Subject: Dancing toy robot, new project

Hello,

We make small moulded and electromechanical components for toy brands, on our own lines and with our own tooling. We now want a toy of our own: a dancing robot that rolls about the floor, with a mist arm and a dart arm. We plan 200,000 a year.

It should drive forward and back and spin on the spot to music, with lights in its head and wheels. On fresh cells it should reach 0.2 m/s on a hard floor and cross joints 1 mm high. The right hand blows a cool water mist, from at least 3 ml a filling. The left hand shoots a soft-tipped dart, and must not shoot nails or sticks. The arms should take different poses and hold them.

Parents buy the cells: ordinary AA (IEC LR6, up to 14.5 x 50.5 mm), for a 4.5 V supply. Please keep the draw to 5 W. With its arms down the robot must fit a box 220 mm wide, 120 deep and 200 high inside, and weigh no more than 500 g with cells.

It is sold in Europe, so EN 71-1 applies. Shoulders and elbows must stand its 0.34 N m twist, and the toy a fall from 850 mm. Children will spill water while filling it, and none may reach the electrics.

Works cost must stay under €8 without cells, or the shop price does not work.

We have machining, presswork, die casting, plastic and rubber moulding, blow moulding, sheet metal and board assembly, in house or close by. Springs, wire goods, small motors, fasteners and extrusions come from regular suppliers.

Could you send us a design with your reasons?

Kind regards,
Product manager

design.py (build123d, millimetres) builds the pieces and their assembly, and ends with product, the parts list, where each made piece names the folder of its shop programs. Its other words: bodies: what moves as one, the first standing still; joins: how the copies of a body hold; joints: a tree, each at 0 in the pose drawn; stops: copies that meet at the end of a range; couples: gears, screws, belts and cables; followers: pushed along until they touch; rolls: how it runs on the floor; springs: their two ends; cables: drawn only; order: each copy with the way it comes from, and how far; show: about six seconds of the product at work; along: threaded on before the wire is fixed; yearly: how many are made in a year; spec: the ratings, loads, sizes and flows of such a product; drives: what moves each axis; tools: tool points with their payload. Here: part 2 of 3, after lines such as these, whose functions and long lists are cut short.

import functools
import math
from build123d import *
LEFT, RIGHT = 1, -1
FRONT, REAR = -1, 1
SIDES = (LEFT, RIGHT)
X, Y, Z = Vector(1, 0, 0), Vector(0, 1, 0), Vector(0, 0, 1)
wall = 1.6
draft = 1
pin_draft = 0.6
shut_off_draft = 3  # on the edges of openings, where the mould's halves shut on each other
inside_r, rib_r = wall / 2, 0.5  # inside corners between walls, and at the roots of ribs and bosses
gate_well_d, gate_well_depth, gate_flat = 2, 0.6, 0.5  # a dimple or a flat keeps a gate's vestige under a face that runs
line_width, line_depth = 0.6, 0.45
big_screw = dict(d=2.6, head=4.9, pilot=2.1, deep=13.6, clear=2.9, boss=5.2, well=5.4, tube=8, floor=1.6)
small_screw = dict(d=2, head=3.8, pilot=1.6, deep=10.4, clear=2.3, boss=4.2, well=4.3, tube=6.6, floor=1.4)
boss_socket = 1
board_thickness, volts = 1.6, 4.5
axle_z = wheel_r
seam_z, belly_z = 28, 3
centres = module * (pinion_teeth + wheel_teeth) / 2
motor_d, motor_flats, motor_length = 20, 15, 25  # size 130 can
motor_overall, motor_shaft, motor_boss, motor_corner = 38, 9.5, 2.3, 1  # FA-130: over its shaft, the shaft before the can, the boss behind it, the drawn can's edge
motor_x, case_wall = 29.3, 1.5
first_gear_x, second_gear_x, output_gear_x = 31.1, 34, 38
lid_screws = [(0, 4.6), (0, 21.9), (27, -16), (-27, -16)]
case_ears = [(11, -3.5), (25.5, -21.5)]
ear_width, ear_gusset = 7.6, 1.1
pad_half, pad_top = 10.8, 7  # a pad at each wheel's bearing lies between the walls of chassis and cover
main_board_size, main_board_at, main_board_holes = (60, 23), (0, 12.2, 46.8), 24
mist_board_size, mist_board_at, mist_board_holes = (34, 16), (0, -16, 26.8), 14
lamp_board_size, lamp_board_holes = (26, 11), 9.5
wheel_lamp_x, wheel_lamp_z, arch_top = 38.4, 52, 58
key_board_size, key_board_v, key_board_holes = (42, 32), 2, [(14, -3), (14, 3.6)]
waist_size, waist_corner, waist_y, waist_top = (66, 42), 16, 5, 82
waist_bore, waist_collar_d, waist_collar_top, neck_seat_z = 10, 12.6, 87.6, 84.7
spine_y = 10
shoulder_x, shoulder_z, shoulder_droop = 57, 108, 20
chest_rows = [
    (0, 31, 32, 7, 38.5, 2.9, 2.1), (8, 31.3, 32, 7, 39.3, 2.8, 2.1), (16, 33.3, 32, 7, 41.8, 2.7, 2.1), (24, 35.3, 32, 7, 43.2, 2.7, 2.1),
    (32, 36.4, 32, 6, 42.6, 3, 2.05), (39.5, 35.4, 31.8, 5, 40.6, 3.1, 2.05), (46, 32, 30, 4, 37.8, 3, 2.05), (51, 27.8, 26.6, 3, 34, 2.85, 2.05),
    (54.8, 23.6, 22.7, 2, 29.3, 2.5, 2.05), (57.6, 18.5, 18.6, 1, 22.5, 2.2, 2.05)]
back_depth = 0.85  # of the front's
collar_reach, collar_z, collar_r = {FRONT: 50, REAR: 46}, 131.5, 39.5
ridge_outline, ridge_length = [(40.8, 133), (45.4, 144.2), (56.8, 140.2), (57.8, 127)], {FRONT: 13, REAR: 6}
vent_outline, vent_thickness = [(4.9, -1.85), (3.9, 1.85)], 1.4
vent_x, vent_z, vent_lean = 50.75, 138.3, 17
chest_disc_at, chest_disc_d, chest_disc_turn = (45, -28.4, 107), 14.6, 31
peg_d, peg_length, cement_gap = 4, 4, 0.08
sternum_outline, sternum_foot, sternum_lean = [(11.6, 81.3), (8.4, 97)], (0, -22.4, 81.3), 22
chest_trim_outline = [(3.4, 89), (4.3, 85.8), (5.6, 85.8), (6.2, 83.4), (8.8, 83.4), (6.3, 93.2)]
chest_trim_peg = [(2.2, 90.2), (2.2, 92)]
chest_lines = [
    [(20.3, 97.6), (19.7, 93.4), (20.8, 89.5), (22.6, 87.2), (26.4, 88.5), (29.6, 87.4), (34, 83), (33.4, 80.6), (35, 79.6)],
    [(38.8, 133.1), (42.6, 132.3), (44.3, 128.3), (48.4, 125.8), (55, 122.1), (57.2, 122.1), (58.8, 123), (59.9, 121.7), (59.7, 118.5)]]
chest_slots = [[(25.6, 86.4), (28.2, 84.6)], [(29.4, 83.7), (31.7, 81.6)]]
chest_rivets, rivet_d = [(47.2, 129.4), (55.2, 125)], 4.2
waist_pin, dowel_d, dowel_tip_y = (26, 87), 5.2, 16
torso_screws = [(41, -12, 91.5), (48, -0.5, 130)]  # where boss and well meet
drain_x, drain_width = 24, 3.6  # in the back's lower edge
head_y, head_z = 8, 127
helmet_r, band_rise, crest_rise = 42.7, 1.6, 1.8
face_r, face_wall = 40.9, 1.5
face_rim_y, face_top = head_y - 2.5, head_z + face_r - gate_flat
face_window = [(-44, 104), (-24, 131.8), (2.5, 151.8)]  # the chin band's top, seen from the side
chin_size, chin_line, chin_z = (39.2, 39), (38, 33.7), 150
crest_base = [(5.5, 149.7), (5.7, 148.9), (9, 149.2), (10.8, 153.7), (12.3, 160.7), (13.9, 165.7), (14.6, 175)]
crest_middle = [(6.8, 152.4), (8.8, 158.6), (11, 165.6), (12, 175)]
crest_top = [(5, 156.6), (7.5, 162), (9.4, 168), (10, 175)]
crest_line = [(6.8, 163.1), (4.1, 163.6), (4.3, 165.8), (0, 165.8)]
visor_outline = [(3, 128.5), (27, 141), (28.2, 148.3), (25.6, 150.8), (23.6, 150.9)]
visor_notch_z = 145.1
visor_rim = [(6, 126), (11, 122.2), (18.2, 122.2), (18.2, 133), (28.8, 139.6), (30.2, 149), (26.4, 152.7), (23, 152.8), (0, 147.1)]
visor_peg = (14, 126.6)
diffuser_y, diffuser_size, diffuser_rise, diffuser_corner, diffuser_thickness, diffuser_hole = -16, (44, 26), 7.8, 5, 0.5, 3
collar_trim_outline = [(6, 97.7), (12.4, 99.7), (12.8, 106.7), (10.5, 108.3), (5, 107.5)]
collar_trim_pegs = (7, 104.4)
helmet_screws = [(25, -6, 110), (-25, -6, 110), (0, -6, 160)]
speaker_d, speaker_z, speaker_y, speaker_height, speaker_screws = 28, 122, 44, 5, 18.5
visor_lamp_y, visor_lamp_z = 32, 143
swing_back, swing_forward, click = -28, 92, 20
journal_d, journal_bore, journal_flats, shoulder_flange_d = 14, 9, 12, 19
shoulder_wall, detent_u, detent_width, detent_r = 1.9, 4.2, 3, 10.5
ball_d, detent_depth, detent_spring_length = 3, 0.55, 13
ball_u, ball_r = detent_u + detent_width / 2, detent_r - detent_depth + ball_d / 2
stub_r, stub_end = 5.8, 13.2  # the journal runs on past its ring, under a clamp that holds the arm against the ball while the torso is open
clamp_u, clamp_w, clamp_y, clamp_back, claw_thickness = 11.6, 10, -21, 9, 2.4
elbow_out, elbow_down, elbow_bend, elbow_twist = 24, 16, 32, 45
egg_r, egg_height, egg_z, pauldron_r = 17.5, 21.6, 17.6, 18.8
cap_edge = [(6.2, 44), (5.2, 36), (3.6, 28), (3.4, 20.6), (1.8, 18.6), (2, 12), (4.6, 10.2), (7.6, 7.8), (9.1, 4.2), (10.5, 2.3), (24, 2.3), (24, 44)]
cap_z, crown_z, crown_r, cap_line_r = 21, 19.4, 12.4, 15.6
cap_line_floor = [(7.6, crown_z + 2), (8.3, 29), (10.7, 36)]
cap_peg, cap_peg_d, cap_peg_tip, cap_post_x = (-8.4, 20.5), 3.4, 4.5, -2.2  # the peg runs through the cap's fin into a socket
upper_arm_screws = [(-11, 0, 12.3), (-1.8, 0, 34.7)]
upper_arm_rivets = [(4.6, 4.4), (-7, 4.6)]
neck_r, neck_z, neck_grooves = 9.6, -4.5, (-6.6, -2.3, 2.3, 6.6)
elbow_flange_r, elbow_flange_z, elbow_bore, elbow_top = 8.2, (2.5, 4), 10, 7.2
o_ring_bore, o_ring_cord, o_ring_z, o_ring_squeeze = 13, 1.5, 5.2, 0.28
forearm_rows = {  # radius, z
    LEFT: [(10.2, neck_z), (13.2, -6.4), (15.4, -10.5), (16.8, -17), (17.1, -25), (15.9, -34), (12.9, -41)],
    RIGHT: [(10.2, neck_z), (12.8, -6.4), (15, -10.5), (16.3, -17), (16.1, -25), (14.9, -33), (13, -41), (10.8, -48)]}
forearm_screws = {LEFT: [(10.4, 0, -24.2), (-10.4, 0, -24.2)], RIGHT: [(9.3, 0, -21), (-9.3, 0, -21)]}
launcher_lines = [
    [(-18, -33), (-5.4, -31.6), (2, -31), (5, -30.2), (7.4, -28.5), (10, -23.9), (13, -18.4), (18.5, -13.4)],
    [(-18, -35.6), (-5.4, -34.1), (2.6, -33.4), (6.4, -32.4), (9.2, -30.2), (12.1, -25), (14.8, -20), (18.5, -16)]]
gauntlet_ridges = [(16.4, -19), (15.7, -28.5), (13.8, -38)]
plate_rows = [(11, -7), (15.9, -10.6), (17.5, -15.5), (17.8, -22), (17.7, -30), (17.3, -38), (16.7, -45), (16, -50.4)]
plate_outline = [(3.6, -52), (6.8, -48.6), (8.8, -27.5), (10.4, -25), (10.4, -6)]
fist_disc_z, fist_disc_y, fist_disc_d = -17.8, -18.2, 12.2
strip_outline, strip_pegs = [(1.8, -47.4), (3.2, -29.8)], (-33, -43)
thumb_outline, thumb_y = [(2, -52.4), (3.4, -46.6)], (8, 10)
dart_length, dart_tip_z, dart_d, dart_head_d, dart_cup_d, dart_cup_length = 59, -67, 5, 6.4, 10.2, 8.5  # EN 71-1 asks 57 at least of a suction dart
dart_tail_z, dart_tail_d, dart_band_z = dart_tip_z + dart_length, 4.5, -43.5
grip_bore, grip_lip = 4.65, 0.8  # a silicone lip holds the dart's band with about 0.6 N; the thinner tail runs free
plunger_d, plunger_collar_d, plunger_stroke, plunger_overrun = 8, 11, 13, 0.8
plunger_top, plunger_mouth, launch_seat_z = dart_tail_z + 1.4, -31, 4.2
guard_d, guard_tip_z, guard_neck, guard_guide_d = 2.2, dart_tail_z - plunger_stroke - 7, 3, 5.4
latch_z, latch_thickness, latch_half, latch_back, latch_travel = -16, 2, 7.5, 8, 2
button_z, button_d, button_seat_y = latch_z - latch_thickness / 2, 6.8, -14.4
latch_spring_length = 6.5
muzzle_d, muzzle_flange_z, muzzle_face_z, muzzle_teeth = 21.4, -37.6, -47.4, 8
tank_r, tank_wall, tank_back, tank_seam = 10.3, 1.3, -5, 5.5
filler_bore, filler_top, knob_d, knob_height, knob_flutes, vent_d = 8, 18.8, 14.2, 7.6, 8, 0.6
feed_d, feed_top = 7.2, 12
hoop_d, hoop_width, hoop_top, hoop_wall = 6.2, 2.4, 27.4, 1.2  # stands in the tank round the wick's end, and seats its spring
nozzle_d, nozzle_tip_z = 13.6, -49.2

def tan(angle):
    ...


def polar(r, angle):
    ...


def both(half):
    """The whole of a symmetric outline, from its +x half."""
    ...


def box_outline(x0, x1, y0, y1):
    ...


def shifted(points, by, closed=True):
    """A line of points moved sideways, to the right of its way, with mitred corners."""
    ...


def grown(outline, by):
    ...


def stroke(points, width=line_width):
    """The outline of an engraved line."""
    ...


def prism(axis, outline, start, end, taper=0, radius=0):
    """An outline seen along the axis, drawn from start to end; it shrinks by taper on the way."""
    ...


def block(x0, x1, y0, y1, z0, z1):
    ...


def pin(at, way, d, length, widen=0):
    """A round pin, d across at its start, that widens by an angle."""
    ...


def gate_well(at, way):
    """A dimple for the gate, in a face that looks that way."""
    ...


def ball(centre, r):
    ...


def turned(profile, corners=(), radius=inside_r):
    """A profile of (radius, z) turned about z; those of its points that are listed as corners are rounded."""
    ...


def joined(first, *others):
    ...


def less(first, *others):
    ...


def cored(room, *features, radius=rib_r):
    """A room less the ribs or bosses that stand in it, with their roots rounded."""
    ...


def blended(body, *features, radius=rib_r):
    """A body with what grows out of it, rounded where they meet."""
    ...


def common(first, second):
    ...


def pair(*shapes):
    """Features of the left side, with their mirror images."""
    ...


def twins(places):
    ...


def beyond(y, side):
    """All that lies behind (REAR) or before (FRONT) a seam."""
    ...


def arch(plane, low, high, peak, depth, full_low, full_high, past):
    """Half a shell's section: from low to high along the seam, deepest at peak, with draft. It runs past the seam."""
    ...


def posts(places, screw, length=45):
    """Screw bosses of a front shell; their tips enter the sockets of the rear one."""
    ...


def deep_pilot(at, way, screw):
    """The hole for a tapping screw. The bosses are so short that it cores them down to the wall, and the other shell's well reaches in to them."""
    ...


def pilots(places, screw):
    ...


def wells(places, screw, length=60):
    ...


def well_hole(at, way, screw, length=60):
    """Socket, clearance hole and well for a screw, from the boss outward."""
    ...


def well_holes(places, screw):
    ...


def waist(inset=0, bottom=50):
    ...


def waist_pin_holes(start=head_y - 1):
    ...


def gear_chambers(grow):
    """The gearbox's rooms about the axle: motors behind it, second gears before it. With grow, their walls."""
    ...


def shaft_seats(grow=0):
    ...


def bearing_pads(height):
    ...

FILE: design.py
def case_ear(reach):
    """An ear about its screw, with a gusset under each edge; it meets the case's wall that far along y."""
    half = ear_width / 2
    ear = prism("z", box_outline(-half, half, -3.2, reach), 0, -wall)
    slope = prism("x", [(-3.2, 0), (-3.2, -wall), (reach - 1, -7), (reach + 3, -7), (reach + 3, 0)], -half, half)
    return joined(ear, *(common(slope, prism("z", box_outline(way * half, way * (half - ear_gusset), -4, reach + 3), -wall / 2, -8, pin_draft)) for way in SIDES))


def make_gear_case():
    behind, before = case_ears
    with BuildPart() as case:
        add(gear_chambers(case_wall))
        add(pair(pin((motor_x - 1, -centres, 0), X, 5, 2)))
        add([pin((x, y, 0), -Z, small_screw["boss"] + 1.2, 7, -draft) for x, y in lid_screws[2:]])
        add(pair(Pos(*behind) * case_ear(6.2), Pos(*before) * Rot(0, 0, -90) * case_ear(4.6)))
        add(pair(prism("z", box_outline(motor_x - 1.5, motor_x + 1, before[1] + 3.2, lid_screws[2][1] + 1.4), 0, -6.9, draft)))
        add(bearing_pads(seam_z + 0.05 - axle_z))
        inside = [pin((x, y, 0.5), -Z, small_screw["boss"], 10, draft) for x, y in lid_screws[:2]]
        between = motor_x - motor_length - motor_boss - 0.1  # a rib between the motors' bosses, under their shafts
        inside.append(prism("z", box_outline(-between, between, centres - 0.7, centres + 0.7), -1.6, -9, -pin_draft))
        inside += pair(prism("z", box_outline(motor_x + 1, second_gear_x - 0.4, -centres - 3.6, -centres - 2.6), 0.5, -13, -pin_draft))  # keeps the second gear in its track
        add([less(gear_chambers(0), *inside), block(-60, 60, -40, 40, 0, 20)], mode=Mode.SUBTRACT)
        holes = [pin((x, y, 0), -Z, small_screw["pilot"], 5.6 if x else 5.2) for x, y in lid_screws] + [pin((x, y, 0), -Z, small_screw["clear"], 2) for x, y in twins(case_ears)]
        add(holes + shaft_seats(), mode=Mode.SUBTRACT)
    return case.part


def lid_wells():
    return [pin((x, y, wall), Z, small_screw["well"], 9, pin_draft) for x, y in lid_screws[:2]]


def make_gear_lid():
    board_x, board_y, board_z = main_board_at
    lamp_half, lamp_foot = lamp_board_size[0] / 2, wheel_lamp_z - lamp_board_size[1] / 2 - axle_z
    with BuildPart() as lid:
        add(gear_chambers(case_wall))
        add(pair(pin((motor_x - 1, -centres, 0), X, 5, 2)))
        add([pin((x, y, 0), Z, small_screw["tube"], wall) for x, y in lid_screws[2:]])
        add(bearing_pads(pad_top))
        add([pin((x, y, 0), Z, small_screw["tube"] + 0.4, motor_flats / 2 + 0.1 + case_wall, -draft) for x, y in lid_screws[:2]])
        add([pin((side * main_board_holes, board_y, board_z - axle_z), -Z, small_screw["boss"], 7, draft) for side in SIDES])
        # Slotted posts for the wheels' lamp boards
        for y in (-lamp_half, lamp_half):
            post = prism("z", box_outline(wheel_lamp_x - 1.2, wheel_lamp_x + board_thickness + 1.2, y - math.copysign(1.2, y), y + math.copysign(1.3, y)), lamp_foot + 7, 0, -pin_draft)
            add(pair(post))
        add(pair(prism("z", box_outline(wheel_lamp_x - 0.13, wheel_lamp_x + board_thickness + 0.13, -lamp_half - 0.2, lamp_half + 0.2), lamp_foot, 30, -pin_draft)), mode=Mode.SUBTRACT)
        inside = [pin((x, y, -0.5), Z, small_screw["tube"], 10, pin_draft) for x, y in lid_screws[:2]]
        add([less(gear_chambers(0), *inside), block(-60, 60, -40, 40, -20, 0)], mode=Mode.SUBTRACT)
        holes = [pin((x, y, 0), Z, small_screw["clear"], wall) for x, y in lid_screws] + lid_wells()
        holes += [pin((side * main_board_holes, board_y, board_z - axle_z), -Z, small_screw["pilot"], 5.4) for side in SIDES]
        add(holes + shaft_seats() + pair(block(4, 10, centres - 4.5, centres + 4.5, 5, 12)), mode=Mode.SUBTRACT)
    return lid.part


# ---------------------------------------------------------------- boards


def bare_board(size, holes):
    with BuildPart() as board:
        with BuildSketch():
            RectangleRounded(*size, 1)
            with Locations(*holes):
                Circle(1.1, mode=Mode.SUBTRACT)
        extrude(amount=board_thickness)
    return board.part


def make_main_board():
    return bare_board(main_board_size, twins([(main_board_holes, 0)]))


def make_mist_board():
    return bare_board(mist_board_size, twins([(mist_board_holes, 0)]))


def make_lamp_board():
    return bare_board(lamp_board_size, twins([(lamp_board_holes, 0)]))


def make_key_board():
    return bare_board(key_board_size, twins([(x, v - key_board_v) for x, v in key_board_holes]))


# ---------------------------------------------------------------- torso

head_centre = Vector(0, head_y, head_z)
shoulder = Pos(shoulder_x, spine_y, shoulder_z) * Rot(0, shoulder_droop, 0)  # the left one; x runs out along its axis


@functools.cache
def chest(side, inset=0):
    """The skin of the torso's front or back, or a surface that far inside it."""
    rows = [(-x, *rest) for x, *rest in chest_rows[:0:-1]] + chest_rows
    rows = [(*row[:4], row[4] * (1 if side == FRONT else back_depth), *row[5:]) for row in rows]
    sections = []
    for k, (x, below, above, drop, depth, full_below, full_above) in enumerate(rows):
        a, b = rows[max(k - 1, 0)], rows[min(k + 1, len(rows) - 1)]
        thinner = [inset * math.hypot(1, (b[i] - a[i]) / (b[0] - a[0])) for i in (1, 2, 4)]
        up_z, up_x = polar(1, shoulder_droop * x / shoulder_x)
        up = Vector(up_x, 0, up_z)
        plane = Plane((x, spine_y, shoulder_z), up, up.cross(Y * side))
        sections.append(arch(plane, thinner[0] - below, above - thinner[1], -drop, depth - thinner[2], full_below, full_above, 1.5 + inset / 2))
    return Solid.make_loft(sections)


def shoulder_ridges(side, inset=0):
    end = spine_y + side * (ridge_length[side] - inset)
    ridge = prism("y", grown(ridge_outline, 0.5 - inset), spine_y - side * (1.2 + inset / 2), end, 3, 2.2 - inset)
    if inset and side == FRONT:  # rounded behind the vent
        ridge = ridge.fillet(rib_r, ridge.faces().sort_by(Axis.Y)[0].edges())
    return pair(ridge)


def sternum_plane():
    return Plane(sternum_foot, x_dir=X, z_dir=(0, *(-v for v in polar(1, sternum_lean))))


def sternum_slab(start, end):
    """What lies between two depths before the breastbone's face."""
    return sternum_plane().location * block(-20, 20, -10, 30, start, end)


def chest_disc_seat(side):
    x, y, z = chest_disc_at
    return Pos(side * x, y, z) * Rot(0, 90 - 90 * side, 0)


def torso_body(side, inset=0):
    """The chest with its shoulder ridges, less the collar's bowl and the flats for the arms."""
    flat = -inset * shoulder_wall / wall
    arm_flat = shoulder * prism("z", [(flat, -side * 5), (flat, 0), (flat - 45 * tan(draft), side * 45), (20, side * 45), (20, -side * 5)], -40, 40)
    bowl = ball((0, spine_y + side * collar_reach[side], collar_z), collar_r + inset)
    return less(joined(chest(side, inset), *shoulder_ridges(side, inset)), bowl, *pair(arm_flat))


def torso_room(side, inset=wall):
    """The room in a half of the torso, rounded behind the collar's rim."""
    room = torso_body(side, inset).solid()
    return room.fillet(inside_r, room.edges().sort_by(SortBy.LENGTH)[-1:])


def chest_room(inset=wall):
    """The room in the torso's front. It keeps a wall behind the breastbone."""
    return less(torso_room(FRONT, inset), common(prism("y", grown(both(sternum_outline), inset - 0.3), -10, -36, pin_draft), sternum_slab(-inset, 12)))


def head_socket(grow=0):
    """A ball round the helmet, which opens toward the torso's seam in two flat cones."""
    r, seam = helmet_r + 0.25 + grow, spine_y - head_y
    front, rear = polar(r, -shut_off_draft), polar(r, 3 * shut_off_draft)
    with BuildPart() as socket:
        with BuildSketch():
            with BuildLine():
                RadiusArc((0, -r), front, -r)
                Polyline(front, (front[0] + (seam - front[1]) * tan(shut_off_draft), seam), rear)
                RadiusArc(rear, (0, r), -r)
                Line((0, r), (0, -r))
            make_face()
        revolve(axis=Axis.Y)
    return Pos(head_centre) * Rot(0, -90, 0) * socket.part.solid()


def waist_socket(grow=0):
    """Round the waist and its belly plates. Its sides lean out toward the torso's seam."""
    play, straight = 0.25 + grow, waist_size[1] / 2 - waist_corner
    half, front = waist_size[0] / 2 + play, waist_y - straight - 2
    lean = tan(shut_off_draft)
    sides = both([(half - 0.2, front - 1), (half + 0.05, front), (half + 0.05 + (spine_y - front) * lean, spine_y), (half - 0.2, spine_y + 3)])
    plates = common(waist(-1.1 - play, 60), prism("y", both([(26.3 + grow, 59), (26.3 + grow, 80.6 + grow)]), -18, 0, -shut_off_draft))
    return joined(waist(-play, 60), plates, prism("z", sides, waist_top + play, 60, -draft))


def torso_openings(grow=0):
    """For the head, the waist and the shoulders' journals, and the drains."""
    drains = pair(prism("y", grown(box_outline(drain_x - drain_width / 2, drain_x + drain_width / 2, 61, 80), grow), 27.5 + grow, spine_y + 5, -shut_off_draft))
    return [head_socket(grow), joined(waist_socket(grow), *drains), *pair(shoulder * pin((-4, 0, 0), X, journal_d + 0.3 + 2 * grow, 8))]


def waist_ribs(start, end):
    """Under the dowels and their sockets; they sit on the waist, so that a push on the head doesn't bend its lugs."""
    x, z = waist_pin
    return pair(prism("y", box_outline(x - 0.5, x + 0.5, waist_top + 0.5, z - 2), start, end, -pin_draft))


def waist_dowels():
    """Through the lugs of head and waist. They are crosses of thin ribs, which leave no sink mark on the chest."""
    (x, z), r = waist_pin, dowel_d / 2 - 0.15
    arm = 0.46
    cross = prism("y", [(x + a, z + b) for a, b in both([(arm, -r), (arm, -arm), (r, -arm), (r, arm), (arm, arm), (arm, r)])], dowel_tip_y, -40, -0.5)
    cross = cross.fillet(rib_r + 0.1, cross.edges().sort_by_distance((x, 0, z))[:4])
    return pair(common(cross, pin((x, dowel_tip_y, z), -Y, 3, 60, 30)))


def clamp_boss():
    """For a shoulder's clamp, with the rib that keeps that from turning."""
    tip = clamp_y + boss_socket
    return [pin((-clamp_u, tip, clamp_w), -Y, small_screw["boss"], 15, pin_draft), prism("y", box_outline(-clamp_u, -detent_u - detent_width, clamp_w - 0.5, clamp_w + 0.5), tip - 0.1, -40, -pin_draft)]


def stop_rib(way):
    """The rib above or below the shoulder's axis that ends the arm's swing."""
    lean, tip, middle = 40 * tan(pin_draft), -detent_u - detent_width - 0.6, way * (detent_r + 1.3)
    side = prism("x", [(3, middle - 0.57), (3, middle + 0.57), (-40, middle + 0.6 + lean), (-40, middle - 0.6 - lean)], -12, 0)
    return common(side, prism("z", [(tip, 4), (-1, 4), (-1, -41), (tip - lean, -41)], -20, 20))


def vent_place(side):
    return Pos(side * vent_x, 0, vent_z) * Rot(0, side * vent_lean, 0)


def make_torso_front():
    screws = twins(torso_screws)
    with BuildPart() as shell:
        add(torso_body(FRONT))
        # Breastbone between the two breast plates
        outline = both(sternum_outline)
        add(less(common(prism("y", outline, -10, -34, 0.6), sternum_slab(-9, 0)), ball((0, spine_y - collar_reach[FRONT], collar_z), collar_r + 0.3)))
        add(common(prism("y", grown(outline, -0.4), -15, -34, -0.6), sternum_slab(0, 9)), mode=Mode.SUBTRACT)
        slots = [prism("y", box_outline(-half, half, z - 0.65, z + 0.65), -15, -34, radius=0.6) for half, z in ((2, 86.9), (2.6, 83.9))]
        add([common(slot, sternum_slab(-0.6, 2)) for slot in slots], mode=Mode.SUBTRACT)
        # Rivets, the tabs and seats of the discs, and engraved lines
        x, _, z = chest_disc_at
        tabs = [prism("y", stroke([(x + a * 0.55, z + a * 0.84), (x + b * 0.55, z + b * 0.84)], 2.4), -10, -36) for a, b in ((-11.6, -7), (7, 10.8))]
        marks = [pin((x, -5, z), -Y, rivet_d, 25) for x, z in chest_rivets] + tabs
        add(common(Pos(0, -0.8, 0) * chest(FRONT), Compound(pair(*marks))))
        seat = Rot(0, 0, chest_disc_turn) * pin((0, 0, 0), Y, chest_disc_d + 1.2, 4.5, chest_disc_turn + 1)
        add([chest_disc_seat(side) * seat for side in SIDES])
        lines = [prism("y", stroke(line), -2, -36) for line in chest_lines]
        for a, b in chest_slots:
            slot = stroke([a, b], 2.4)
            lines.append(less(prism("y", slot, -2, -36, radius=1.15), prism("y", grown(slot, -0.55), -1, -37, radius=0.6)))
        add(less(Compound(pair(*lines)), Pos(0, line_depth + 0.15, 0) * chest(FRONT)), mode=Mode.SUBTRACT)
        # Inside: screw bosses and dowels, the pocket of each shoulder's detent, its two stop ribs and the rib that keeps its ring on
        bosses, dowels = posts(screws, big_screw), waist_dowels()
        pocket = pin((-ball_u, -detent_r - 0.3, 0), -Y, ball_d + 2.6, 30, pin_draft)
        stop_ribs = [stop_rib(way) for way in SIDES]
        ribs = [*clamp_boss(), prism("y", box_outline(-ball_u, -1, -0.6, 0.6), -detent_r - 0.5, -40, -pin_draft)]
        ribs.append(prism("y", box_outline(-detent_u - detent_width - 1.8, -detent_u - detent_width - 0.6, -1.2, 1.2), -journal_d / 2, -40, -pin_draft))
        room = cored(chest_room(), *bosses, *pair(*(shoulder * s for s in (pocket, *stop_ribs))))
        room = cored(room, *dowels, radius=rib_r - 0.1)
        add(less(room, *waist_ribs(-4, -40), *pair(*(shoulder * s for s in ribs))), mode=Mode.SUBTRACT)
        add(beyond(spine_y, REAR), mode=Mode.SUBTRACT)
        add([less(dowel, beyond(spine_y - 1, FRONT)) for dowel in dowels])
        add(torso_openings(), mode=Mode.SUBTRACT)
        add(pilots(screws, big_screw) + detent_bores() + pair(shoulder * pin((-clamp_u, clamp_y + boss_socket, clamp_w), -Y, small_screw["pilot"] + 0.05, 9, -pin_draft)), mode=Mode.SUBTRACT)
        # Seats for vents and trims
        vent_y = spine_y - ridge_length[FRONT]
        recess = vent_place(LEFT) * prism("y", grown(both(vent_outline), 0.12), vent_y + 0.2, vent_y - 8, -draft)
        holes = pair(recess) + [pin((x, -17, z), -Y, peg_d, 14) for x, _, z in twins([chest_disc_at])] + [prism("y", both(chest_trim_peg), -18, -32, radius=0.7)]
        add(holes, mode=Mode.SUBTRACT)
        add(pair(less(vent_place(LEFT) * prism("y", grown(both(vent_outline), 1.1), vent_y + 0.5, vent_y - vent_thickness - 0.3, radius=0.8), recess)))
        add(pair(gate_well((vent_x, vent_y + 0.15, vent_z), -Y)), mode=Mode.SUBTRACT)  # clears the gate on the vent's back
    return shell.part


def detent_bores():
    """Deeper than the spring is long, and cored out below its seat."""
    seat = ball_r + ball_d / 2 + detent_spring_length
    return pair(shoulder * pin((-ball_u, -detent_r, 0), -Y, ball_d + 0.45, seat - detent_r, -pin_draft), shoulder * pin((-ball_u, -seat, 0), -Y, 1.8, 4.8, -pin_draft))


def make_torso_rear():
    screws = twins(torso_screws)
    with BuildPart() as shell:
        add(torso_body(REAR))
        mouths, tubes = [(x, spine_y, z) for x, z in twins([waist_pin])], wells(screws, big_screw)
        room, stubs = torso_room(REAR), [pin(at, Y, dowel_d + 2.4, 45, pin_draft) for at in mouths]
        add(less(cored(room, *tubes, *stubs, radius=inside_r), *waist_ribs(spine_y + 4, 50)), mode=Mode.SUBTRACT)
        add([common(room, pin(at, Y, dowel_d + 0.3, 45, -0.5)) for at in mouths], mode=Mode.SUBTRACT)
        add(beyond(spine_y, FRONT), mode=Mode.SUBTRACT)
        add([less(tube, beyond(spine_y + 1, REAR)) for tube in tubes])
        add(torso_openings(), mode=Mode.SUBTRACT)
        add(well_holes(screws, big_screw), mode=Mode.SUBTRACT)
    return shell.part


def make_button_disc(d, turn):
    """A domed disc that faces -y, turned outward, on a peg along y."""
    with BuildPart() as disc:
        with BuildSketch(Plane.XY.rotated((0, 0, turn))):
            with BuildLine():
                Polyline((0, -2), (0, 0), (d / 2, 0), (d / 2 - 0.5, -0.75))
                TangentArc((0, -2), (d / 2 - 0.5, -0.75), tangent=(1, 0))
            make_face()
        revolve(axis=Axis((0, 0, 0), (*polar(1, 90 + turn), 0)))
        add(less(pin((0, -3, 0), Y, peg_d - cement_gap, peg_length + 3), Rot(0, 0, turn) * block(-9, 9, -9, -0.3, -9, 9)))
        add(pin((0, 0.4, 0), Y, peg_d - 2.2, peg_length), mode=Mode.SUBTRACT)
    return disc.part


def make_chest_disc():
    return make_button_disc(chest_disc_d, chest_disc_turn)


def make_fist_disc():
    return make_button_disc(fist_disc_d, 0)


def make_shoulder_vent():
    with BuildPart() as vent:
        add(prism("y", both(vent_outline), -vent_thickness / 2, vent_thickness / 2, radius=0.4))
    return vent.part


def make_chest_trim():
    with BuildPart() as trim:
        add(common(prism("y", both(chest_trim_outline), -15, -34, radius=0.3), sternum_slab(0, 1.3)))
        add(common(prism("y", grown(both(chest_trim_peg), -cement_gap / 2), -22.8, -34, radius=0.7), sternum_slab(-9, 0.5)))
        add([common(pin((x, -20, z), -Y, 2.1, 14), sternum_slab(0.8, 3)) for x, z in twins([(4.5, 91.3)])], mode=Mode.SUBTRACT)
    return trim.part


# ---------------------------------------------------------------- head


def head_ball(r):
    return ball(head_centre, r)


def chin_band():
    """The band round the face, up to the ears."""
    with BuildPart() as band:
        for y, shrink in ((head_y + 2, 0), (-40, 0.8)):
            with BuildSketch(Plane.XZ.offset(-y)):
                with Locations((0, chin_z)):
                    Ellipse(chin_size[0] + 0.5 - shrink, chin_size[1] + 0.8 - shrink)
        loft(ruled=True)
        add(head_ball(helmet_r + band_rise), mode=Mode.INTERSECT)
        add(prism("x", [(-50, 151.6), (12, 153), (12, 200), (-50, 200)], -50, 50), mode=Mode.SUBTRACT)
    return band.part


def face_opening():
    with BuildPart() as opening:
        with BuildSketch(Plane.YZ):
            with BuildLine():
                ThreePointArc(*face_window)
                Polyline(face_window[2], (face_window[2][0], 180), (face_window[0][0], 180), face_window[0])
            make_face()
        extrude(amount=50, both=True)
        add(prism("y", both(crest_base[:-1] + [(crest_base[-1][0], 185)]), head_y, -45, 0.5), mode=Mode.SUBTRACT)
    return opening.part


def crest(side):
    """In two tiers."""
    return [common(head_ball(helmet_r + rise), prism("y", both(half), head_y - side * 2, head_y + side * 38, 0.8, 1.2)) for half, rise in ((crest_middle, 0.7), (crest_top, crest_rise))]


def chin_groove():
    with BuildPart() as groove:
        with BuildSketch(Plane.XZ):
            with Locations((0, chin_z)):
                Ellipse(*(half + line_width / 2 for half in chin_line))
                Ellipse(*(half - line_width / 2 for half in chin_line), mode=Mode.SUBTRACT)
        extrude(amount=40)
        add([head_ball(helmet_r + band_rise - 0.3), block(-45, 45, -45, 5, 134, 190)], mode=Mode.SUBTRACT)
    return groove.part


def neck_hole(grow=0):
    return pin((0, head_y, head_z - helmet_r - 2), Z, waist_collar_d + 0.4 + 2 * grow, 6)


def make_helmet_front():
    lug_x, lug_z = waist_pin
    with BuildPart() as shell:
        add(head_ball(helmet_r))
        add([chin_band(), *crest(FRONT)])
        add(chin_groove(), mode=Mode.SUBTRACT)
        add(less(prism("y", stroke(crest_line[:-1] + [(-x, z) for x, z in crest_line[-2::-1]]), 0, -30), head_ball(helmet_r + crest_rise - line_depth)), mode=Mode.SUBTRACT)
        # Lugs that the torso's dowels pin
        add(pair(prism("y", [(lug_x - 10, lug_z + 6), (lug_x - 10, lug_z - 1), (lug_x - 3, lug_z - 4.5), (lug_x + 4.5, lug_z - 4.5), (lug_x + 4.5, lug_z + 14)], head_y + 1, head_y - 1.8, radius=1.5)))
        bosses = posts(helmet_screws, big_screw)
        add(less(head_ball(helmet_r - wall), *bosses), mode=Mode.SUBTRACT)
        add([beyond(head_y, REAR), face_opening(), neck_hole()], mode=Mode.SUBTRACT)
        holes = pilots(helmet_screws, big_screw) + waist_pin_holes(head_y - 3)
        holes += [pin((x, -20, z), -Y, 2.4, 12) for x, z in twins([collar_trim_pegs])] + [prism("y", box_outline(-2.7, 2.7, 114.4, 115.6), -28, -40, -pin_draft, 0.5)]
        add(holes, mode=Mode.SUBTRACT)
    return shell.part


def grille_holes():
    places = [(0, 0)] + [polar(4, 60 * k) for k in range(6)] + [polar(8, 30 * k + 15) for k in range(12)]
    return [pin((x, speaker_y + 1, speaker_z + z), Y, 1.8, 8) for x, z in places]


def make_helmet_rear():
    lip_r = helmet_r - wall - 0.25
    with BuildPart() as shell:
        add(head_ball(helmet_r))
        add(crest(REAR))
        add(beyond(head_y, FRONT), mode=Mode.SUBTRACT)
        # A lip locates the front shell and holds the face in
        add(pin((0, face_rim_y, head_z), Y, 2 * lip_r, 3))
        inside = wells(helmet_screws, big_screw)
        add([less(tube, beyond(head_y + 1, REAR)) for tube in inside])
        inside.append(less(pin((0, speaker_y - 2, speaker_z), Y, speaker_d + 2.8, 12, draft), pin((0, speaker_y - 3, speaker_z), Y, speaker_d + 0.2, 3), pin((0, speaker_y - 3, speaker_z), Y, speaker_d - 2.4, 14, -draft)))
        small = [(x, speaker_y - speaker_height, speaker_z) for x in (-speaker_screws, speaker_screws)] + [(x, visor_lamp_y, visor_lamp_z) for x in (-lamp_board_holes, lamp_board_holes)]
        inside += [pin(at, Y, small_screw["boss"], 28, pin_draft) for at in small]
        room = common(head_ball(helmet_r - wall), pin((0, face_rim_y - 1, head_z), Y, 2 * (lip_r - 1.2), 50, -draft))
        add(cored(room, *inside, radius=rib_r - 0.1), mode=Mode.SUBTRACT)
        holes = well_holes(helmet_screws, big_screw) + [pin(at, Y, small_screw["pilot"], 5.2) for at in small[:2]] + [deep_pilot(at, Y, small_screw) for at in small[2:]]
        add(holes + grille_holes() + [neck_hole()], mode=Mode.SUBTRACT)
    return shell.part


def visor_prism(grow):
    outline = both([*visor_outline, (0, visor_notch_z)])
    return prism("y", grown(outline, grow + 0.25), -3, -40, 0.7, 1 + max(grow, 0) / 2)


def visor_pegs(d, end):
    return [pin((x, -32, z), Y, d, end + 32) for x, z in twins([visor_peg])]


def behind_face(grow=0):
    """Where the helmet hides the face's ball, which is cut away."""
    return prism("x", grown([(-60, 90.5), (face_rim_y, 146), (face_rim_y, 190), (60, 190), (60, 70), (-60, 70)], grow), -60, 60)


def make_face_plate():
    with BuildPart() as face:
        add(head_ball(face_r))
        pegs = [pin((x, diffuser_y, z), -Y, 3.7, 18, 0.5) for x, z in twins([visor_peg])] + visor_pegs(diffuser_hole - cement_gap, diffuser_y + 2)
        add(less(head_ball(face_r - face_wall), *pegs), mode=Mode.SUBTRACT)
        add(less(behind_face(), *[common(peg, head_ball(face_r - face_wall + 0.3)) for peg in pegs]), mode=Mode.SUBTRACT)
        x, _, z = helmet_screws[2]
        add([visor_prism(0.08), pin((x, head_y, z), -Y, big_screw["tube"] + 0.8, 40)], mode=Mode.SUBTRACT)
        # A flat for the gate, under the helmet's crest
        add(prism("y", box_outline(-10, 10, face_top, face_top + 2), face_rim_y, face_rim_y - 10, -draft), mode=Mode.SUBTRACT)
    return face.part


def make_visor():
    back = face_r - face_wall - 0.05
    with BuildPart() as visor:
        add(common(head_ball(face_r + 0.3), visor_prism(-0.08)))
        # Its rim and two ears lie behind the face
        add(common(head_ball(back), prism("y", both(visor_rim), -3, -40, 0.7, 1.5)))
        add([head_ball(back - 1.2), *visor_pegs(4.2, 0)], mode=Mode.SUBTRACT)
    return visor.part


def make_diffuser():
    with BuildPart() as sheet:
        with BuildSketch():
            with Locations((0, diffuser_rise)):
                RectangleRounded(*diffuser_size, diffuser_corner)
            with Locations(*twins([(visor_peg[0], 0)])):
                Circle(diffuser_hole / 2, mode=Mode.SUBTRACT)
        extrude(amount=diffuser_thickness)
    return sheet.part


def make_collar_trim():
    outline = [(0, 97.2), *both(collar_trim_outline)]
    with BuildPart() as trim:
        add(common(head_ball(helmet_r + 1.5), prism("y", outline, -15, -40, radius=0.8)))
        add(common(head_ball(helmet_r + 2.6), prism("y", both([(7.6, 98.7), (7.9, 101.4), (6.6, 102.3)]), -15, -40, radius=0.5)))
        pegs = [pin((x, -24.4, z), -Y, 2.4 - cement_gap, 6) for x, z in twins([collar_trim_pegs])]
        add(less(head_ball(helmet_r + 0.03), *pegs), mode=Mode.SUBTRACT)
    return trim.part


def make_speaker_clamp():
    with BuildPart() as clamp:
        with BuildSketch():
            SlotCenterToCenter(2 * speaker_screws, 7)
            with Locations(*twins([(speaker_screws, 0)])):
                Circle(small_screw["clear"] / 2, mode=Mode.SUBTRACT)
        extrude(amount=wall)
    return clamp.part


# ---------------------------------------------------------------- arms

elbow = Pos(elbow_out, 0, -elbow_down) * Rot(0, -elbow_bend, 0)  # the left arm's frame, seen from its shoulder
pivot = elbow.inverse()


def about_pivot(shape):
    """A shape about z, set on the shoulder's axis."""
    return pivot * Rot(0, 90, 0) * Rot(0, 0, 20) * shape


def egg(inset=0):
    """The upper arm's rounded body; its floor is slightly conical, for draft."""
    with BuildPart() as part:
        with BuildSketch(Plane.XZ):
            with Locations((0, egg_z)):
                Ellipse(egg_r - inset, egg_height - inset)
            Polygon((0, inset), (20, inset + 0.7), (20, 50), (0, 50), align=None, mode=Mode.INTERSECT)
        revolve()
    return part.part.solid()

def upper_arm_body(inset=0):
    face = 0.3 + inset
    pauldron = about_pivot(Solid.make_sphere(pauldron_r - inset, Plane((0, 0, 1.5))))
    return less(joined(egg(inset), pauldron), about_pivot(turned([(0, face), (30, face + 1.1), (30, -30), (0, -30)])))


def shoulder_journal():
    """Journal, flange and the flatted end that carries the detent ring."""
    r, flange, inner, end = journal_d / 2, shoulder_flange_d / 2, -shoulder_wall - 0.3, -detent_u - detent_width - 0.3
    profile = [(0, 1), (r, 1), (r, inner), (flange, inner - 0.1), (flange, 0.35 - detent_u), (r, 0.25 - detent_u), (r, end + 0.4), (r - 0.4, end), (stub_r, end - 0.05), (stub_r, 0.4 - stub_end), (stub_r - 0.3, -stub_end), (0, -stub_end - 0.1)]
    flats = [pivot * block(end - 1, 0.2 - detent_u, side * journal_flats / 2, side * 9, -9, 9) for side in (FRONT, REAR)]
    return less(about_pivot(turned(profile)), *flats)


def cap_opening(grow=0):
    return prism("y", grown(cap_edge, grow), -25, 25)


def upper_arm_bores(grow=0):
    return [pivot * pin((-stub_end - 1, 0, 0), X, journal_bore + 2 * grow, stub_end + 3.5), pin((0, 0, -1), Z, journal_d + 0.3 + 2 * grow, 3.6)]


def handed(places, side):
    """Places on the left arm, mirrored for the right one."""
    return [(side * x, *rest) for x, *rest in places]


def outward(side):
    """Turns the left arm's body, which is the same in front and behind, into the right one's."""
    return Rot(0, 0, 90 - 90 * side)


def make_upper_arm(side, half):
    seat, screws = o_ring_bore / 2 + o_ring_cord - o_ring_squeeze, handed(upper_arm_screws, side)
    room = outward(side) * upper_arm_body(wall)
    with BuildPart() as shell:
        add(outward(side) * upper_arm_body())
        add(outward(side) * shoulder_journal())
        if half == FRONT:
            add(common(egg(-0.5), Compound([pin((x, -5, z), -Y, 2.8, 15) for x, z in handed(upper_arm_rivets, side)])))
        # Inside: a pad that squeezes the elbow's O-ring, the stop for its lug, and bosses
        low, high = elbow_flange_z[1] + 0.3, elbow_top + 0.1
        pad = less(prism("y", box_outline(-5.6, 5.6, low, high), half * 4, half * 20, -pin_draft), turned([(0, 3), (seat, 3), (seat, o_ring_z + 0.9), (seat - 0.7, o_ring_z + 1), (seat - 0.7, 9), (0, 9)]))
        inside = [pad, less(block(0, 3 * side, half * 4, half * 20, 1, low + 0.3), pin((0, 0, 0), Z, 2 * elbow_flange_r + 0.6, 6))]
        if side == LEFT:  # a post on each half pinches the cap's fin
            inside.append(pin((cap_post_x, half * 0.95, cap_peg[1]), Y * half, 3, 20, pin_draft))
        # A web ties the cap's peg, and its socket, to the shoulder's face
        peg_x, peg_z = side * cap_peg[0], cap_peg[1]
        to_x, to_z = polar(9, 180 - elbow_bend)
        inside.append(prism("y", stroke([(peg_x, peg_z), (peg_x + side * to_x, peg_z + to_z)], 1.1), half * (journal_bore / 2 + 0.3), half * 22, -pin_draft))
        if half == FRONT:
            peg = common(pin((peg_x, cap_peg_tip, peg_z), -Y, cap_peg_d - 0.06, 24, 0.5), pin((peg_x, cap_peg_tip, peg_z), -Y, cap_peg_d - 1.4, 24, 30))
            tips = posts(screws, small_screw, 20) + [peg]
            add([less(room, *inside, *tips), less(beyond(0, REAR), *tips)], mode=Mode.SUBTRACT)
            add(pilots(screws, small_screw), mode=Mode.SUBTRACT)
        else:
            inside = less(joined(*inside, pin((peg_x, 1.1, peg_z), Y, cap_peg_d + 2.4, 20, pin_draft)), pin((peg_x, 1.1, peg_z), Y, cap_peg_d + 0.2, 20, -0.5))
            add([less(room, inside, *wells(screws, small_screw, 20)), beyond(0, FRONT)], mode=Mode.SUBTRACT)
            add(well_holes(screws, small_screw), mode=Mode.SUBTRACT)
        opening = prism("y", handed(cap_edge, side), -2 * half, 25 * half, -pin_draft)
        add([opening, *(outward(side) * bore for bore in upper_arm_bores())], mode=Mode.SUBTRACT)
    return shell.part


def make_left_upper_arm_front():
    return make_upper_arm(LEFT, FRONT)


def make_left_upper_arm_rear():
    return make_upper_arm(LEFT, REAR)


def make_right_upper_arm_front():
    return make_upper_arm(RIGHT, FRONT)


def make_right_upper_arm_rear():
    return make_upper_arm(RIGHT, REAR)


def make_detent_ring():
    """About the shoulder's axis (z), with x toward the arm's back and y up."""
    middle, lug = (swing_back + swing_forward) / 2, 90 - (swing_forward - swing_back) / 2
    with BuildPart() as ring:
        with BuildSketch():
            Circle(detent_r)
            with BuildLine():
                arc = CenterArc((0, 0), detent_r + 2.7, middle - lug, 2 * lug)
                Polyline(arc @ 1, (0, 0), arc @ 0)
            make_face()
            with Locations([polar(ball_r, 180 + angle) for angle in range(swing_back, swing_forward + 1, click)]):
                Circle(ball_d / 2, mode=Mode.SUBTRACT)
        extrude(amount=detent_width)
        add(common(pin((0, 0, 0), Z, journal_d - 0.06, detent_width), block(0.03 - journal_flats / 2, journal_flats / 2 - 0.03, -9, 9, 0, detent_width)), mode=Mode.SUBTRACT)
    return ring.part


def make_shoulder_clamp():
    """About the shoulder's axis (x). A screw well, and a claw that lies behind the journal."""
    tube, half = small_screw["tube"] + 0.6, claw_thickness / 2
    with BuildPart() as clamp:
        add(pin((0, clamp_back, clamp_w), -Y, tube, clamp_back - clamp_y, -pin_draft))
        add(common(prism("y", box_outline(-half, half, -4, clamp_w), clamp_back, -9, pin_draft), prism("x", [(clamp_back, -4), (3, -4), (0, 6), (-8, clamp_w - 2), (clamp_back, clamp_w)], -2, 2)))
        holes = [pin((-2, 0, 0), X, 2 * stub_r + 0.5, 4), well_hole((0, clamp_y, clamp_w), Y, small_screw)]
        add(holes + [block(-4, 4, clamp_y, clamp_y + boss_socket, clamp_w - 0.65, clamp_w + 0.65)], mode=Mode.SUBTRACT)
    return clamp.part


def about_cap(profile):
    """A profile of (radius, x) turned about the shoulder cap's axis."""
    return Plane((0, 0, cap_z), x_dir=(0, 1, 1), z_dir=X).location * turned(profile)


def cap_body(side, inset=0):
    """The left cap has a flat round crown in a ring; the right one is the tank's dome."""
    shape = egg(inset - 0.3)
    if side == RIGHT:
        return shape
    lower = Pos(0, 0, crown_z - cap_z)
    shape = common(shape, lower * about_cap([(0, 14.8 - inset), (crown_r - 2, 13.7 - inset), (crown_r, 13.6 - inset), (20, 11.8 - inset), (20.5, -20), (0, -20)]))
    return shape if inset else joined(shape, lower * about_cap([(crown_r - 1.9, 11), (crown_r - 1.7, 14.4), (crown_r - 0.6, 14.5), (crown_r, 13.9), (crown_r + 0.1, 11)]))


def hanger(x0, x1):
    """The fin that hangs on the peg in the upper arm."""
    return prism("x", box_outline(-0.8, 0.8, cap_peg[1] - 3.6, cap_peg[1] + 3.6), x0, x1, -pin_draft)


def hanger_hole(length=6):
    return pin((cap_peg[0], -1.5, cap_peg[1]), Y, cap_peg_d + 0.25, length)


def cap_line():
    """The line over the crown: a V, whose floor runs out square to the cap's axis and leaves no lip."""
    with BuildPart() as line:
        with BuildSketch(Plane.XZ):
            with BuildLine():
                floor = ThreePointArc(*cap_line_floor)
                Polyline(floor @ 1, (egg_r, cap_line_floor[-1][1]), (egg_r, cap_line_floor[0][1]), floor @ 0)
            make_face()
        extrude(amount=egg_r, both=True)
        add(pin((0, 0, crown_z), X, 2 * cap_line_r - line_width, 20), mode=Mode.SUBTRACT)
    return line.part


def make_shoulder_cap():
    with BuildPart() as cap:
        add(cap_body(LEFT))
        add(common(egg(-0.7), prism("y", [(1, 18.3), (1, 12.4), (7.4, 13), (7.4, 17.7)], -25, 25)))
        add(cap_line(), mode=Mode.SUBTRACT)
        add(cap_body(LEFT, wall), mode=Mode.SUBTRACT)
        add(cap_opening(-0.15), mode=Mode.INTERSECT)
        add(hanger(cap_peg[0] - 3.5, 13.6))
        add(hanger_hole(), mode=Mode.SUBTRACT)
    return cap.part


def make_tank_lid():
    inner = tank_r - tank_wall
    with BuildPart() as lid:
        add(cap_body(RIGHT))
        add(common(egg(-0.7), prism("y", [(1, 18.3), (1, 12.4), (7.4, 13), (7.4, 17.7)], -25, 25)))
        add(about_cap([(0, 14), (filler_bore / 2 + 2, 14), (filler_bore / 2 + 1.8, filler_top), (0, filler_top)]))
        # The tank's wall inside, with a flat end for the weld
        ring = about_cap([(inner - 0.2, 19), (inner, tank_seam), (tank_r, tank_seam), (tank_r + 0.2, 19)])
        add(cored(Rot(0, 0, 180) * cap_body(RIGHT, wall), ring, radius=inside_r), mode=Mode.SUBTRACT)
        add(joined(cap_opening(-0.15), about_cap([(0, 5), (tank_r + 0.5, 5), (tank_r + 0.5, 9), (0, 9)])), mode=Mode.INTERSECT)
        add(pin((12, 0, cap_z), X, filler_bore, 8), mode=Mode.SUBTRACT)
        mirror(about=Plane.YZ, mode=Mode.REPLACE)
    return lid.part


def tank_room(grow=0):
    inner = tank_r - tank_wall + grow
    return about_cap([(0, tank_back + tank_wall - grow), (inner - 1.5, tank_back + tank_wall - grow), (inner - 1.1, tank_seam + 1.5), (0, tank_seam + 1.5)])


def feed_socket(length=4):
    return joined(pin((0, 0, feed_top), -Z, feed_d + 0.06, length), pin((0, 0, feed_top - 1), Z, hoop_d + 0.2, 5))


def make_tank():
    inner = tank_r - tank_wall
    with BuildPart() as tank:
        add(about_cap([(0, tank_back), (tank_r - 1.4, tank_back + 0.3), (tank_r - 1, tank_seam - 1.3), (tank_r, tank_seam - 1.2), (tank_r, tank_seam), (inner - 0.1, tank_seam), (inner - 0.1, tank_seam + 1), (0, tank_seam + 1)]))
        add([pin((0, 0, feed_top - 3), Z, feed_d + 2.4, 6), hanger(cap_peg[0] - 3.5, tank_back + 0.8)])
        add([tank_room(), hanger_hole(), feed_socket()], mode=Mode.SUBTRACT)
        mirror(about=Plane.YZ, mode=Mode.REPLACE)
    return tank.part


def make_filler_plug():
    """It stands on the filler's rim at z = 0. A bead catches inside the tank; a pinhole lets air in as the water goes."""
    r, stem = knob_d / 2, filler_bore / 2
    with BuildPart() as plug:
        outside = [(vent_d / 2, knob_height), (r - 1.2, knob_height), (r - 0.2, knob_height - 1), (r, 0), (stem + 0.25, 0), (stem + 0.25, -3.7), (stem + 0.5, -4.2), (stem - 0.3, -5.4)]
        add(turned(outside + [(stem - 1.7, -5.4), (stem - 1.8, knob_height - 2.4), (1, knob_height - 2.4)]))
        with BuildSketch(Plane.XY.offset(1.2)):
            with PolarLocations(r + 0.6, knob_flutes):
                Circle(1.3)
        extrude(amount=knob_height, mode=Mode.SUBTRACT)
    return plug.part


def lathed(rows, inset=0):
    """A smooth barrel about z through rows of (radius, z), or a surface that far inside it."""
    way = math.copysign(1, rows[0][1] - rows[-1][1])
    points = shifted(rows, way * inset, False)
    points[0], points[-1] = (points[0][0] - inset * 0.3, rows[0][1] - inset - (0.2 if inset > 0 else 0)), (points[-1][0], rows[-1][1] + inset)
    with BuildPart() as part:
        with BuildSketch(Plane.XZ):
            with BuildLine():
                Spline(points)
                Polyline(points[-1], (0, points[-1][1] - 0.3), (0, points[0][1] + 0.3), points[0])
            make_face()
        revolve()
    return Rot(0, 0, 90) * part.part.solid()


def elbow_neck():
    """The neck, and the flanged journal that lies in the upper arm."""
    r, (low, high), seat = journal_d / 2, elbow_flange_z, o_ring_bore / 2
    profile = [(0, neck_z - 1), (neck_r, neck_z - 1), (neck_r, -0.1), (r, -0.05), (r, low), (elbow_flange_r, low + 0.05), (elbow_flange_r, high - 0.05), (seat, high), (seat, elbow_top - 0.5), (seat - 0.4, elbow_top - 0.1), (0, elbow_top)]
    return turned(profile, [(r, -0.05), (r, low), (seat, high)], rib_r)


def elbow_lug():
    """A wide sector on the flange, whose flanks meet the stops squarely."""
    (low, high), r = elbow_flange_z, elbow_flange_r
    ring = turned([(r - 0.6, low + 0.03), (r + 1.9, low + 0.09), (r + 2.9, high - 0.09), (r - 0.6, high - 0.03)])
    return common(ring, prism("z", [(0, 0), polar(20, 90 + elbow_twist), polar(20, 270 - elbow_twist)], 0, elbow_top))


def behind_plate(grow=0):
    """The room between the plate's overhang and the nozzle; it opens toward the seam."""
    back, half, top = -9 - grow, 7, -47.7 + grow
    sides = prism("z", both([(half - grow * tan(shut_off_draft), back), (half + 10 * tan(shut_off_draft), 1)]), -62, -45)
    return common(sides, prism("x", [(-10, top), (2, top + 12 * tan(draft)), (2, -61), (-10, -61 + 12 * tan(shut_off_draft))], -9, 9))


def gauntlet_plate(inset=0):
    """On the right forearm's front; it overhangs the fist."""
    plate = prism("y", grown(both(plate_outline), -inset), -3, -21, draft)
    if inset:  # its hollow ends with the fist
        plate = less(plate, prism("x", [(0, -48 + inset), (-30, -47.6 + inset), (-30, -60), (0, -60)], -20, 20))
    return common(lathed(plate_rows, inset), plate)


def forearm_body(side, half, inset=0):
    body = lathed(forearm_rows[side], inset)
    return less(joined(body, gauntlet_plate(inset)), behind_plate()) if side == RIGHT and half == FRONT else body


def forearm_bore(side, grow=0):
    """The way through the neck, the guard pin's seat, and the opening at the fist."""
    top = launch_seat_z if side == LEFT else elbow_top + 1
    r, neck, end = elbow_bore / 2 + grow, neck_r - 1.7 + grow, (muzzle_d if side == LEFT else nozzle_d) / 2 + 0.2 + grow
    bottom = forearm_rows[side][-1][1]
    end_wall, step = (r, top + grow - 0.04), (neck, -1.9 + grow)
    way = turned([(0, top + grow + 0.06), end_wall, (r, -1.8 + grow), step, (neck, -8), (0, -8)], [end_wall, step])
    seat = guard_neck / 2 + 0.05 + grow
    return [way, block(-seat, seat, -seat, seat, 0, elbow_top + 1), pin((0, 0, bottom + 3), -Z, 2 * end, 4.5)]


def rib(x0, x1, z0, z1, start, half):
    """A rib that grows out of a half shell's wall to that distance from the seam."""
    return prism("y", box_outline(x0, x1, z0, z1), half * start, half * 19, -pin_draft)


def web(x0, x1, z0, z1, start, half):
    """A rib between two bulkheads, rounded into both; its flanges lie in them."""
    middle, thick, low, high = (x0 + x1) / 2, abs(x1 - x0) / 2, z0 - 0.03, z1 + 0.03
    flange = 2 * rib_r + 0.02
    section = both([(thick + flange, low - flange), (thick + flange, low), (thick, low), (thick, high), (thick + flange, high), (thick + flange, high + flange)])
    return Pos(middle, 0, 0) * prism("y", section, half * start, half * 19, -pin_draft, rib_r)


def bulkhead(top, bottom, bore, half):
    """A rib across the forearm with a round seat; it thickens toward that half's wall."""
    root = 19 * tan(pin_draft)
    plate = prism("x", [(-19 * half, bottom + root), (19 * half, bottom - root), (19 * half, top + root), (-19 * half, top - root)], -18, 18)
    return less(plate, pin((0, 0, bottom - 1), Z, bore, top - bottom + 2))


def launcher_room(half, bosses):
    """The left forearm's room, between the guides of latch and plunger, the plunger's stop and the muzzle's seat."""
    over, under, stop, bore = latch_z + 0.3, latch_z - latch_thickness - 0.3, latch_z - plunger_stroke - 0.05, plunger_collar_d + 0.5
    plates = [(over + 1.1, over, bore), (under, under - 1.1, bore), (stop, stop - 1.25, plunger_d + 0.5), (muzzle_flange_z + 1.4, muzzle_flange_z + 0.25, 15)]
    room = cored(forearm_body(LEFT, half, wall), *(bulkhead(*plate, half) for plate in plates))
    ribs = [web(way * (latch_half + 0.3), way * (latch_half + 1.4), under, over, -0.1, half) for way in SIDES]
    ribs += [web(-0.5, 0.5, stop, under - 1.1, bore / 2, half), rib(-3, 3, -40, muzzle_flange_z + 0.5, muzzle_d / 2 + 0.3, half)]
    if half == REAR:
        ribs += [rib(way * 2, way * 3.6, under - 0.2, over + 0.2, latch_back + latch_travel, half) for way in SIDES]
        ribs.append(pin((0, latch_back + latch_spring_length, button_z), Y, 7, 3))
        pocket = prism("y", box_outline(-2.3, 2.3, button_z - 3, button_z + 3), -1, latch_back + latch_spring_length, pin_draft)
    else:
        ribs.append(pin((0, button_seat_y, button_z), -Y, button_d + 4, 3))
        pocket = pin((0, button_seat_y, button_z), Y, button_d + 2.4, 1 - button_seat_y, pin_draft)
    return joined(less(cored(room, *bosses, radius=rib_r - 0.1), *ribs), pocket)


def mist_room(half, bosses):
    """The right forearm's room, with a bulkhead round the feed tube; in front it reaches in behind the plate."""
    room, plate = lathed(forearm_rows[RIGHT], wall), bulkhead(-13, -14.2, 11, half)
    room = room.fillet(inside_r, room.edges().filter_by(GeomType.CIRCLE).sort_by(Axis.Z)[:1])
    if half == REAR:
        return cored(room, plate, *bosses)
    pocket = gauntlet_plate(wall).solid()
    pocket = pocket.fillet(inside_r, pocket.edges() - pocket.faces().sort_by(Axis.Y)[-1].edges())
    return less(cored(joined(room, pocket), plate), *bosses)


def make_forearm(side, half):
    rows, screws = forearm_rows[side], forearm_screws[side]
    with BuildPart() as shell:
        add(blended(forearm_body(side, half), elbow_neck(), radius=rib_r - 0.15))
        add(outward(side) * elbow_lug())
        flutes = Compound([block(x - 0.5, x + 0.5, 0, half * 12, neck_z + 0.4, -0.6) for x in neck_grooves])
        add(less(flutes, pin((0, 0, -6), Z, 2 * neck_r - 1.1, 7)), mode=Mode.SUBTRACT)
        if side == LEFT:
            lines = [prism("y", stroke(line), half * 2, half * 20) for line in launcher_lines]
            add(less(Compound(lines), lathed(rows, line_depth)), mode=Mode.SUBTRACT)
            if half == FRONT:
                louvres = [prism("y", [(-10.2 + k * 0.3, z), (-1.6, z - 0.8), (-1.6, z - 2), (-10 + k * 0.3, z - 1.2)], -8, -20) for k, z in enumerate((-19.8, -22, -24.2))]
                add(common(lathed(rows, -0.45), Compound(louvres)))
        else:
            add([turned([(r - 1, z + 0.9), (r + 0.05, z + 0.9), (r + 0.4, z), (r - 0.3, z - 0.5), (r - 1, z - 0.5)]) for r, z in gauntlet_ridges])
            if half == FRONT:
                add(pin((0, fist_disc_y, fist_disc_z), Y, fist_disc_d + 2, 3.4, 25))
                frame = less(*(prism("y", grown(both(strip_outline), by), -10, -22, radius=0.8 + by) for by in (1, 0.12)))
                add(less(common(lathed(plate_rows, -0.45), frame), lathed(plate_rows, 0.3)))
            else:
                add(prism("y", both(thumb_outline), *thumb_y, draft, 0.8))
        room = launcher_room if side == LEFT else mist_room
        if half == FRONT:
            tips = posts(screws, small_screw, 20)
            add([room(half, tips), less(beyond(0, REAR), *tips)], mode=Mode.SUBTRACT)
            add(pilots(screws, small_screw), mode=Mode.SUBTRACT)
        else:
            add([room(half, wells(screws, small_screw, 20)), beyond(0, FRONT)], mode=Mode.SUBTRACT)
            add(well_holes(screws, small_screw), mode=Mode.SUBTRACT)
        add(forearm_bore(side), mode=Mode.SUBTRACT)
        if half == FRONT and side == LEFT:
            add(pin((0, -13, button_z), -Y, button_d + 0.4, 8), mode=Mode.SUBTRACT)
        if half == FRONT and side == RIGHT:
            add([pin((0, -13, fist_disc_z), -Y, peg_d, 8), *(pin((0, -13.6, z), -Y, 2, 6) for z in strip_pegs)], mode=Mode.SUBTRACT)
    return shell.part


def make_left_forearm_front():
    return make_forearm(LEFT, FRONT)


def make_left_forearm_rear():
    return make_forearm(LEFT, REAR)


def make_right_forearm_front():
    return make_forearm(RIGHT, FRONT)


def make_right_forearm_rear():
    return make_forearm(RIGHT, REAR)


def make_fist_strip():
    with BuildPart() as strip:
        add(common(lathed(plate_rows, -1.3), prism("y", both(strip_outline), -10, -22, radius=0.8)))
        add(less(lathed(plate_rows, -0.03), *(pin((0, -14.6, z), -Y, 2 - cement_gap, 6) for z in strip_pegs)), mode=Mode.SUBTRACT)
    return strip.part


# ---------------------------------------------------------------- dart launcher


def guard_bore(play, past):
    """Room for the guard pin, from the plunger's top to that far past the pin's tip."""
    return pin((0, 0, guard_tip_z - past), Z, guard_d + play, plunger_top - guard_tip_z + past, 0.5)


def make_guard_pin():
    """The forearm's halves hold it by its square neck. Its ribs guide the spring, and stop the plunger."""
    r, neck, stop = guard_guide_d / 2, guard_neck / 2, plunger_top + plunger_overrun
    under, over = launch_seat_z - 0.05, elbow_top + 0.05
    with BuildPart() as guard:
        add(turned([(0, guard_tip_z), (guard_d / 2 - 0.3, guard_tip_z), (guard_d / 2, guard_tip_z + 0.5), (guard_d / 2 + 0.2, stop), (r - 0.1, stop), (r, under), (0, under)]))
        add([block(-neck, neck, -neck, neck, under, over), pin((0, 0, over), Z, guard_guide_d, 1.4)])
        add([block(a * 0.8, a * 3, b * 0.8, b * 3, stop + 1.2, under - 1.2) for a in SIDES for b in SIDES], mode=Mode.SUBTRACT)
    return guard.part


def make_plunger():
    r, collar, bore = plunger_d / 2, plunger_collar_d / 2, dart_tail_d / 2 + 0.15
    with BuildPart() as plunger:
        # The collar's back is a ramp of 22 degrees that lifts the latch; the floor is a ring round the guard pin
        outside = [(0, plunger_top), (r - 0.45, plunger_top), (r - 0.05, plunger_top - 0.8), (r, latch_z + 4.7), (collar, latch_z + 1), (collar, latch_z), (r, latch_z), (r - 0.15, plunger_mouth)]
        add(turned(outside + [(bore + 0.8, plunger_mouth), (bore + 0.2, plunger_mouth + 1.2), (bore, dart_tail_z), (0, dart_tail_z)]))
        add(guard_bore(0.45, 0), mode=Mode.SUBTRACT)
        # The gate lies on a flat of the collar, so shallow that the latch still catches there
        add(block(collar - gate_flat, collar + 1, -collar, collar, latch_z - 1, latch_z + 5), mode=Mode.SUBTRACT)
    return plunger.part


def make_latch():
    front, window = button_seat_y + 1.2, plunger_collar_d / 2 + 0.4
    with BuildPart() as latch:
        with BuildSketch(Plane.XY.offset(latch_z)):
            Polygon(*both([(2, front - 3), (2, front), (3.6, front), (latch_half, -9), (latch_half, latch_back), (1, latch_back), (0.8, latch_back + 3)]), align=None)
            Polygon(*both([(window, -window - latch_travel), (window, plunger_d / 2 + 0.3)]), align=None, mode=Mode.SUBTRACT)
        extrude(amount=-latch_thickness)
    return latch.part


def make_firing_button():
    """Its flange's back is at z = 0."""
    r = button_d / 2
    with BuildPart() as button:
        with BuildSketch(Plane.XZ):
            with BuildLine():
                Polyline((0, 6.6), (0, 0), (r + 0.9, 0), (r + 0.9, 1.2), (r, 1.2), (r - 0.05, 5), (r - 0.7, 5), (r - 0.75, 5.4))
                TangentArc((0, 6.6), (r - 0.75, 5.4), tangent=(1, 0))
            make_face()
        revolve()
        add(block(-1.97, 1.97, 0.03 - latch_thickness / 2, latch_thickness / 2 - 0.03, 0, 4), mode=Mode.SUBTRACT)
    return button.part


def make_muzzle():
    r, top, face = muzzle_d / 2, muzzle_flange_z, muzzle_face_z
    with BuildPart() as muzzle:
        outside = [(r + 1.1, top), (r + 0.8, top - 1.5), (r, top - 1.5), (r - 0.1, -44.2), (r - 0.7, -44.4), (r - 0.75, -45.4), (r - 1.3, -45.6), (r - 1.4, face), (5.2, face), (4.8, face - 1.2), (dart_d / 2 + 0.7, face - 1.2)]
        add(turned(outside + [(dart_d / 2 + 0.3, face - 0.6), (dart_d / 2 + 0.3, top)]))
        tooth = prism("z", box_outline(r - 3.4, r - 0.3, -2, 2), -44, face - 0.6, 4, 0.8)
        add([Rot(0, 0, 360 * (k + 0.5) / muzzle_teeth) * tooth for k in range(muzzle_teeth)])
        add(turned([(0, face + 1.5), (r - 2.8, face + 1.5), (r - 1.8, -43), (r - 1.7, top), (0, top)]), mode=Mode.SUBTRACT)
        add([block(-9, 9, way * (r + 0.1), way * 15, top + 1, top - 2) for way in SIDES], mode=Mode.SUBTRACT)
    return muzzle.part


def make_dart_grip():
    """A thimble that lines the muzzle."""
    r, floor, top, bore = muzzle_d / 2, muzzle_face_z + 1.5, muzzle_flange_z, grip_bore / 2
    with BuildPart() as grip:
        add(turned([(bore, floor), (r - 2.9, floor), (r - 1.9, -43), (r - 1.8, top), (r - 3, top), (r - 3.1, -42.9), (r - 3.8, floor + grip_lip), (bore, floor + grip_lip)]))
    return grip.part
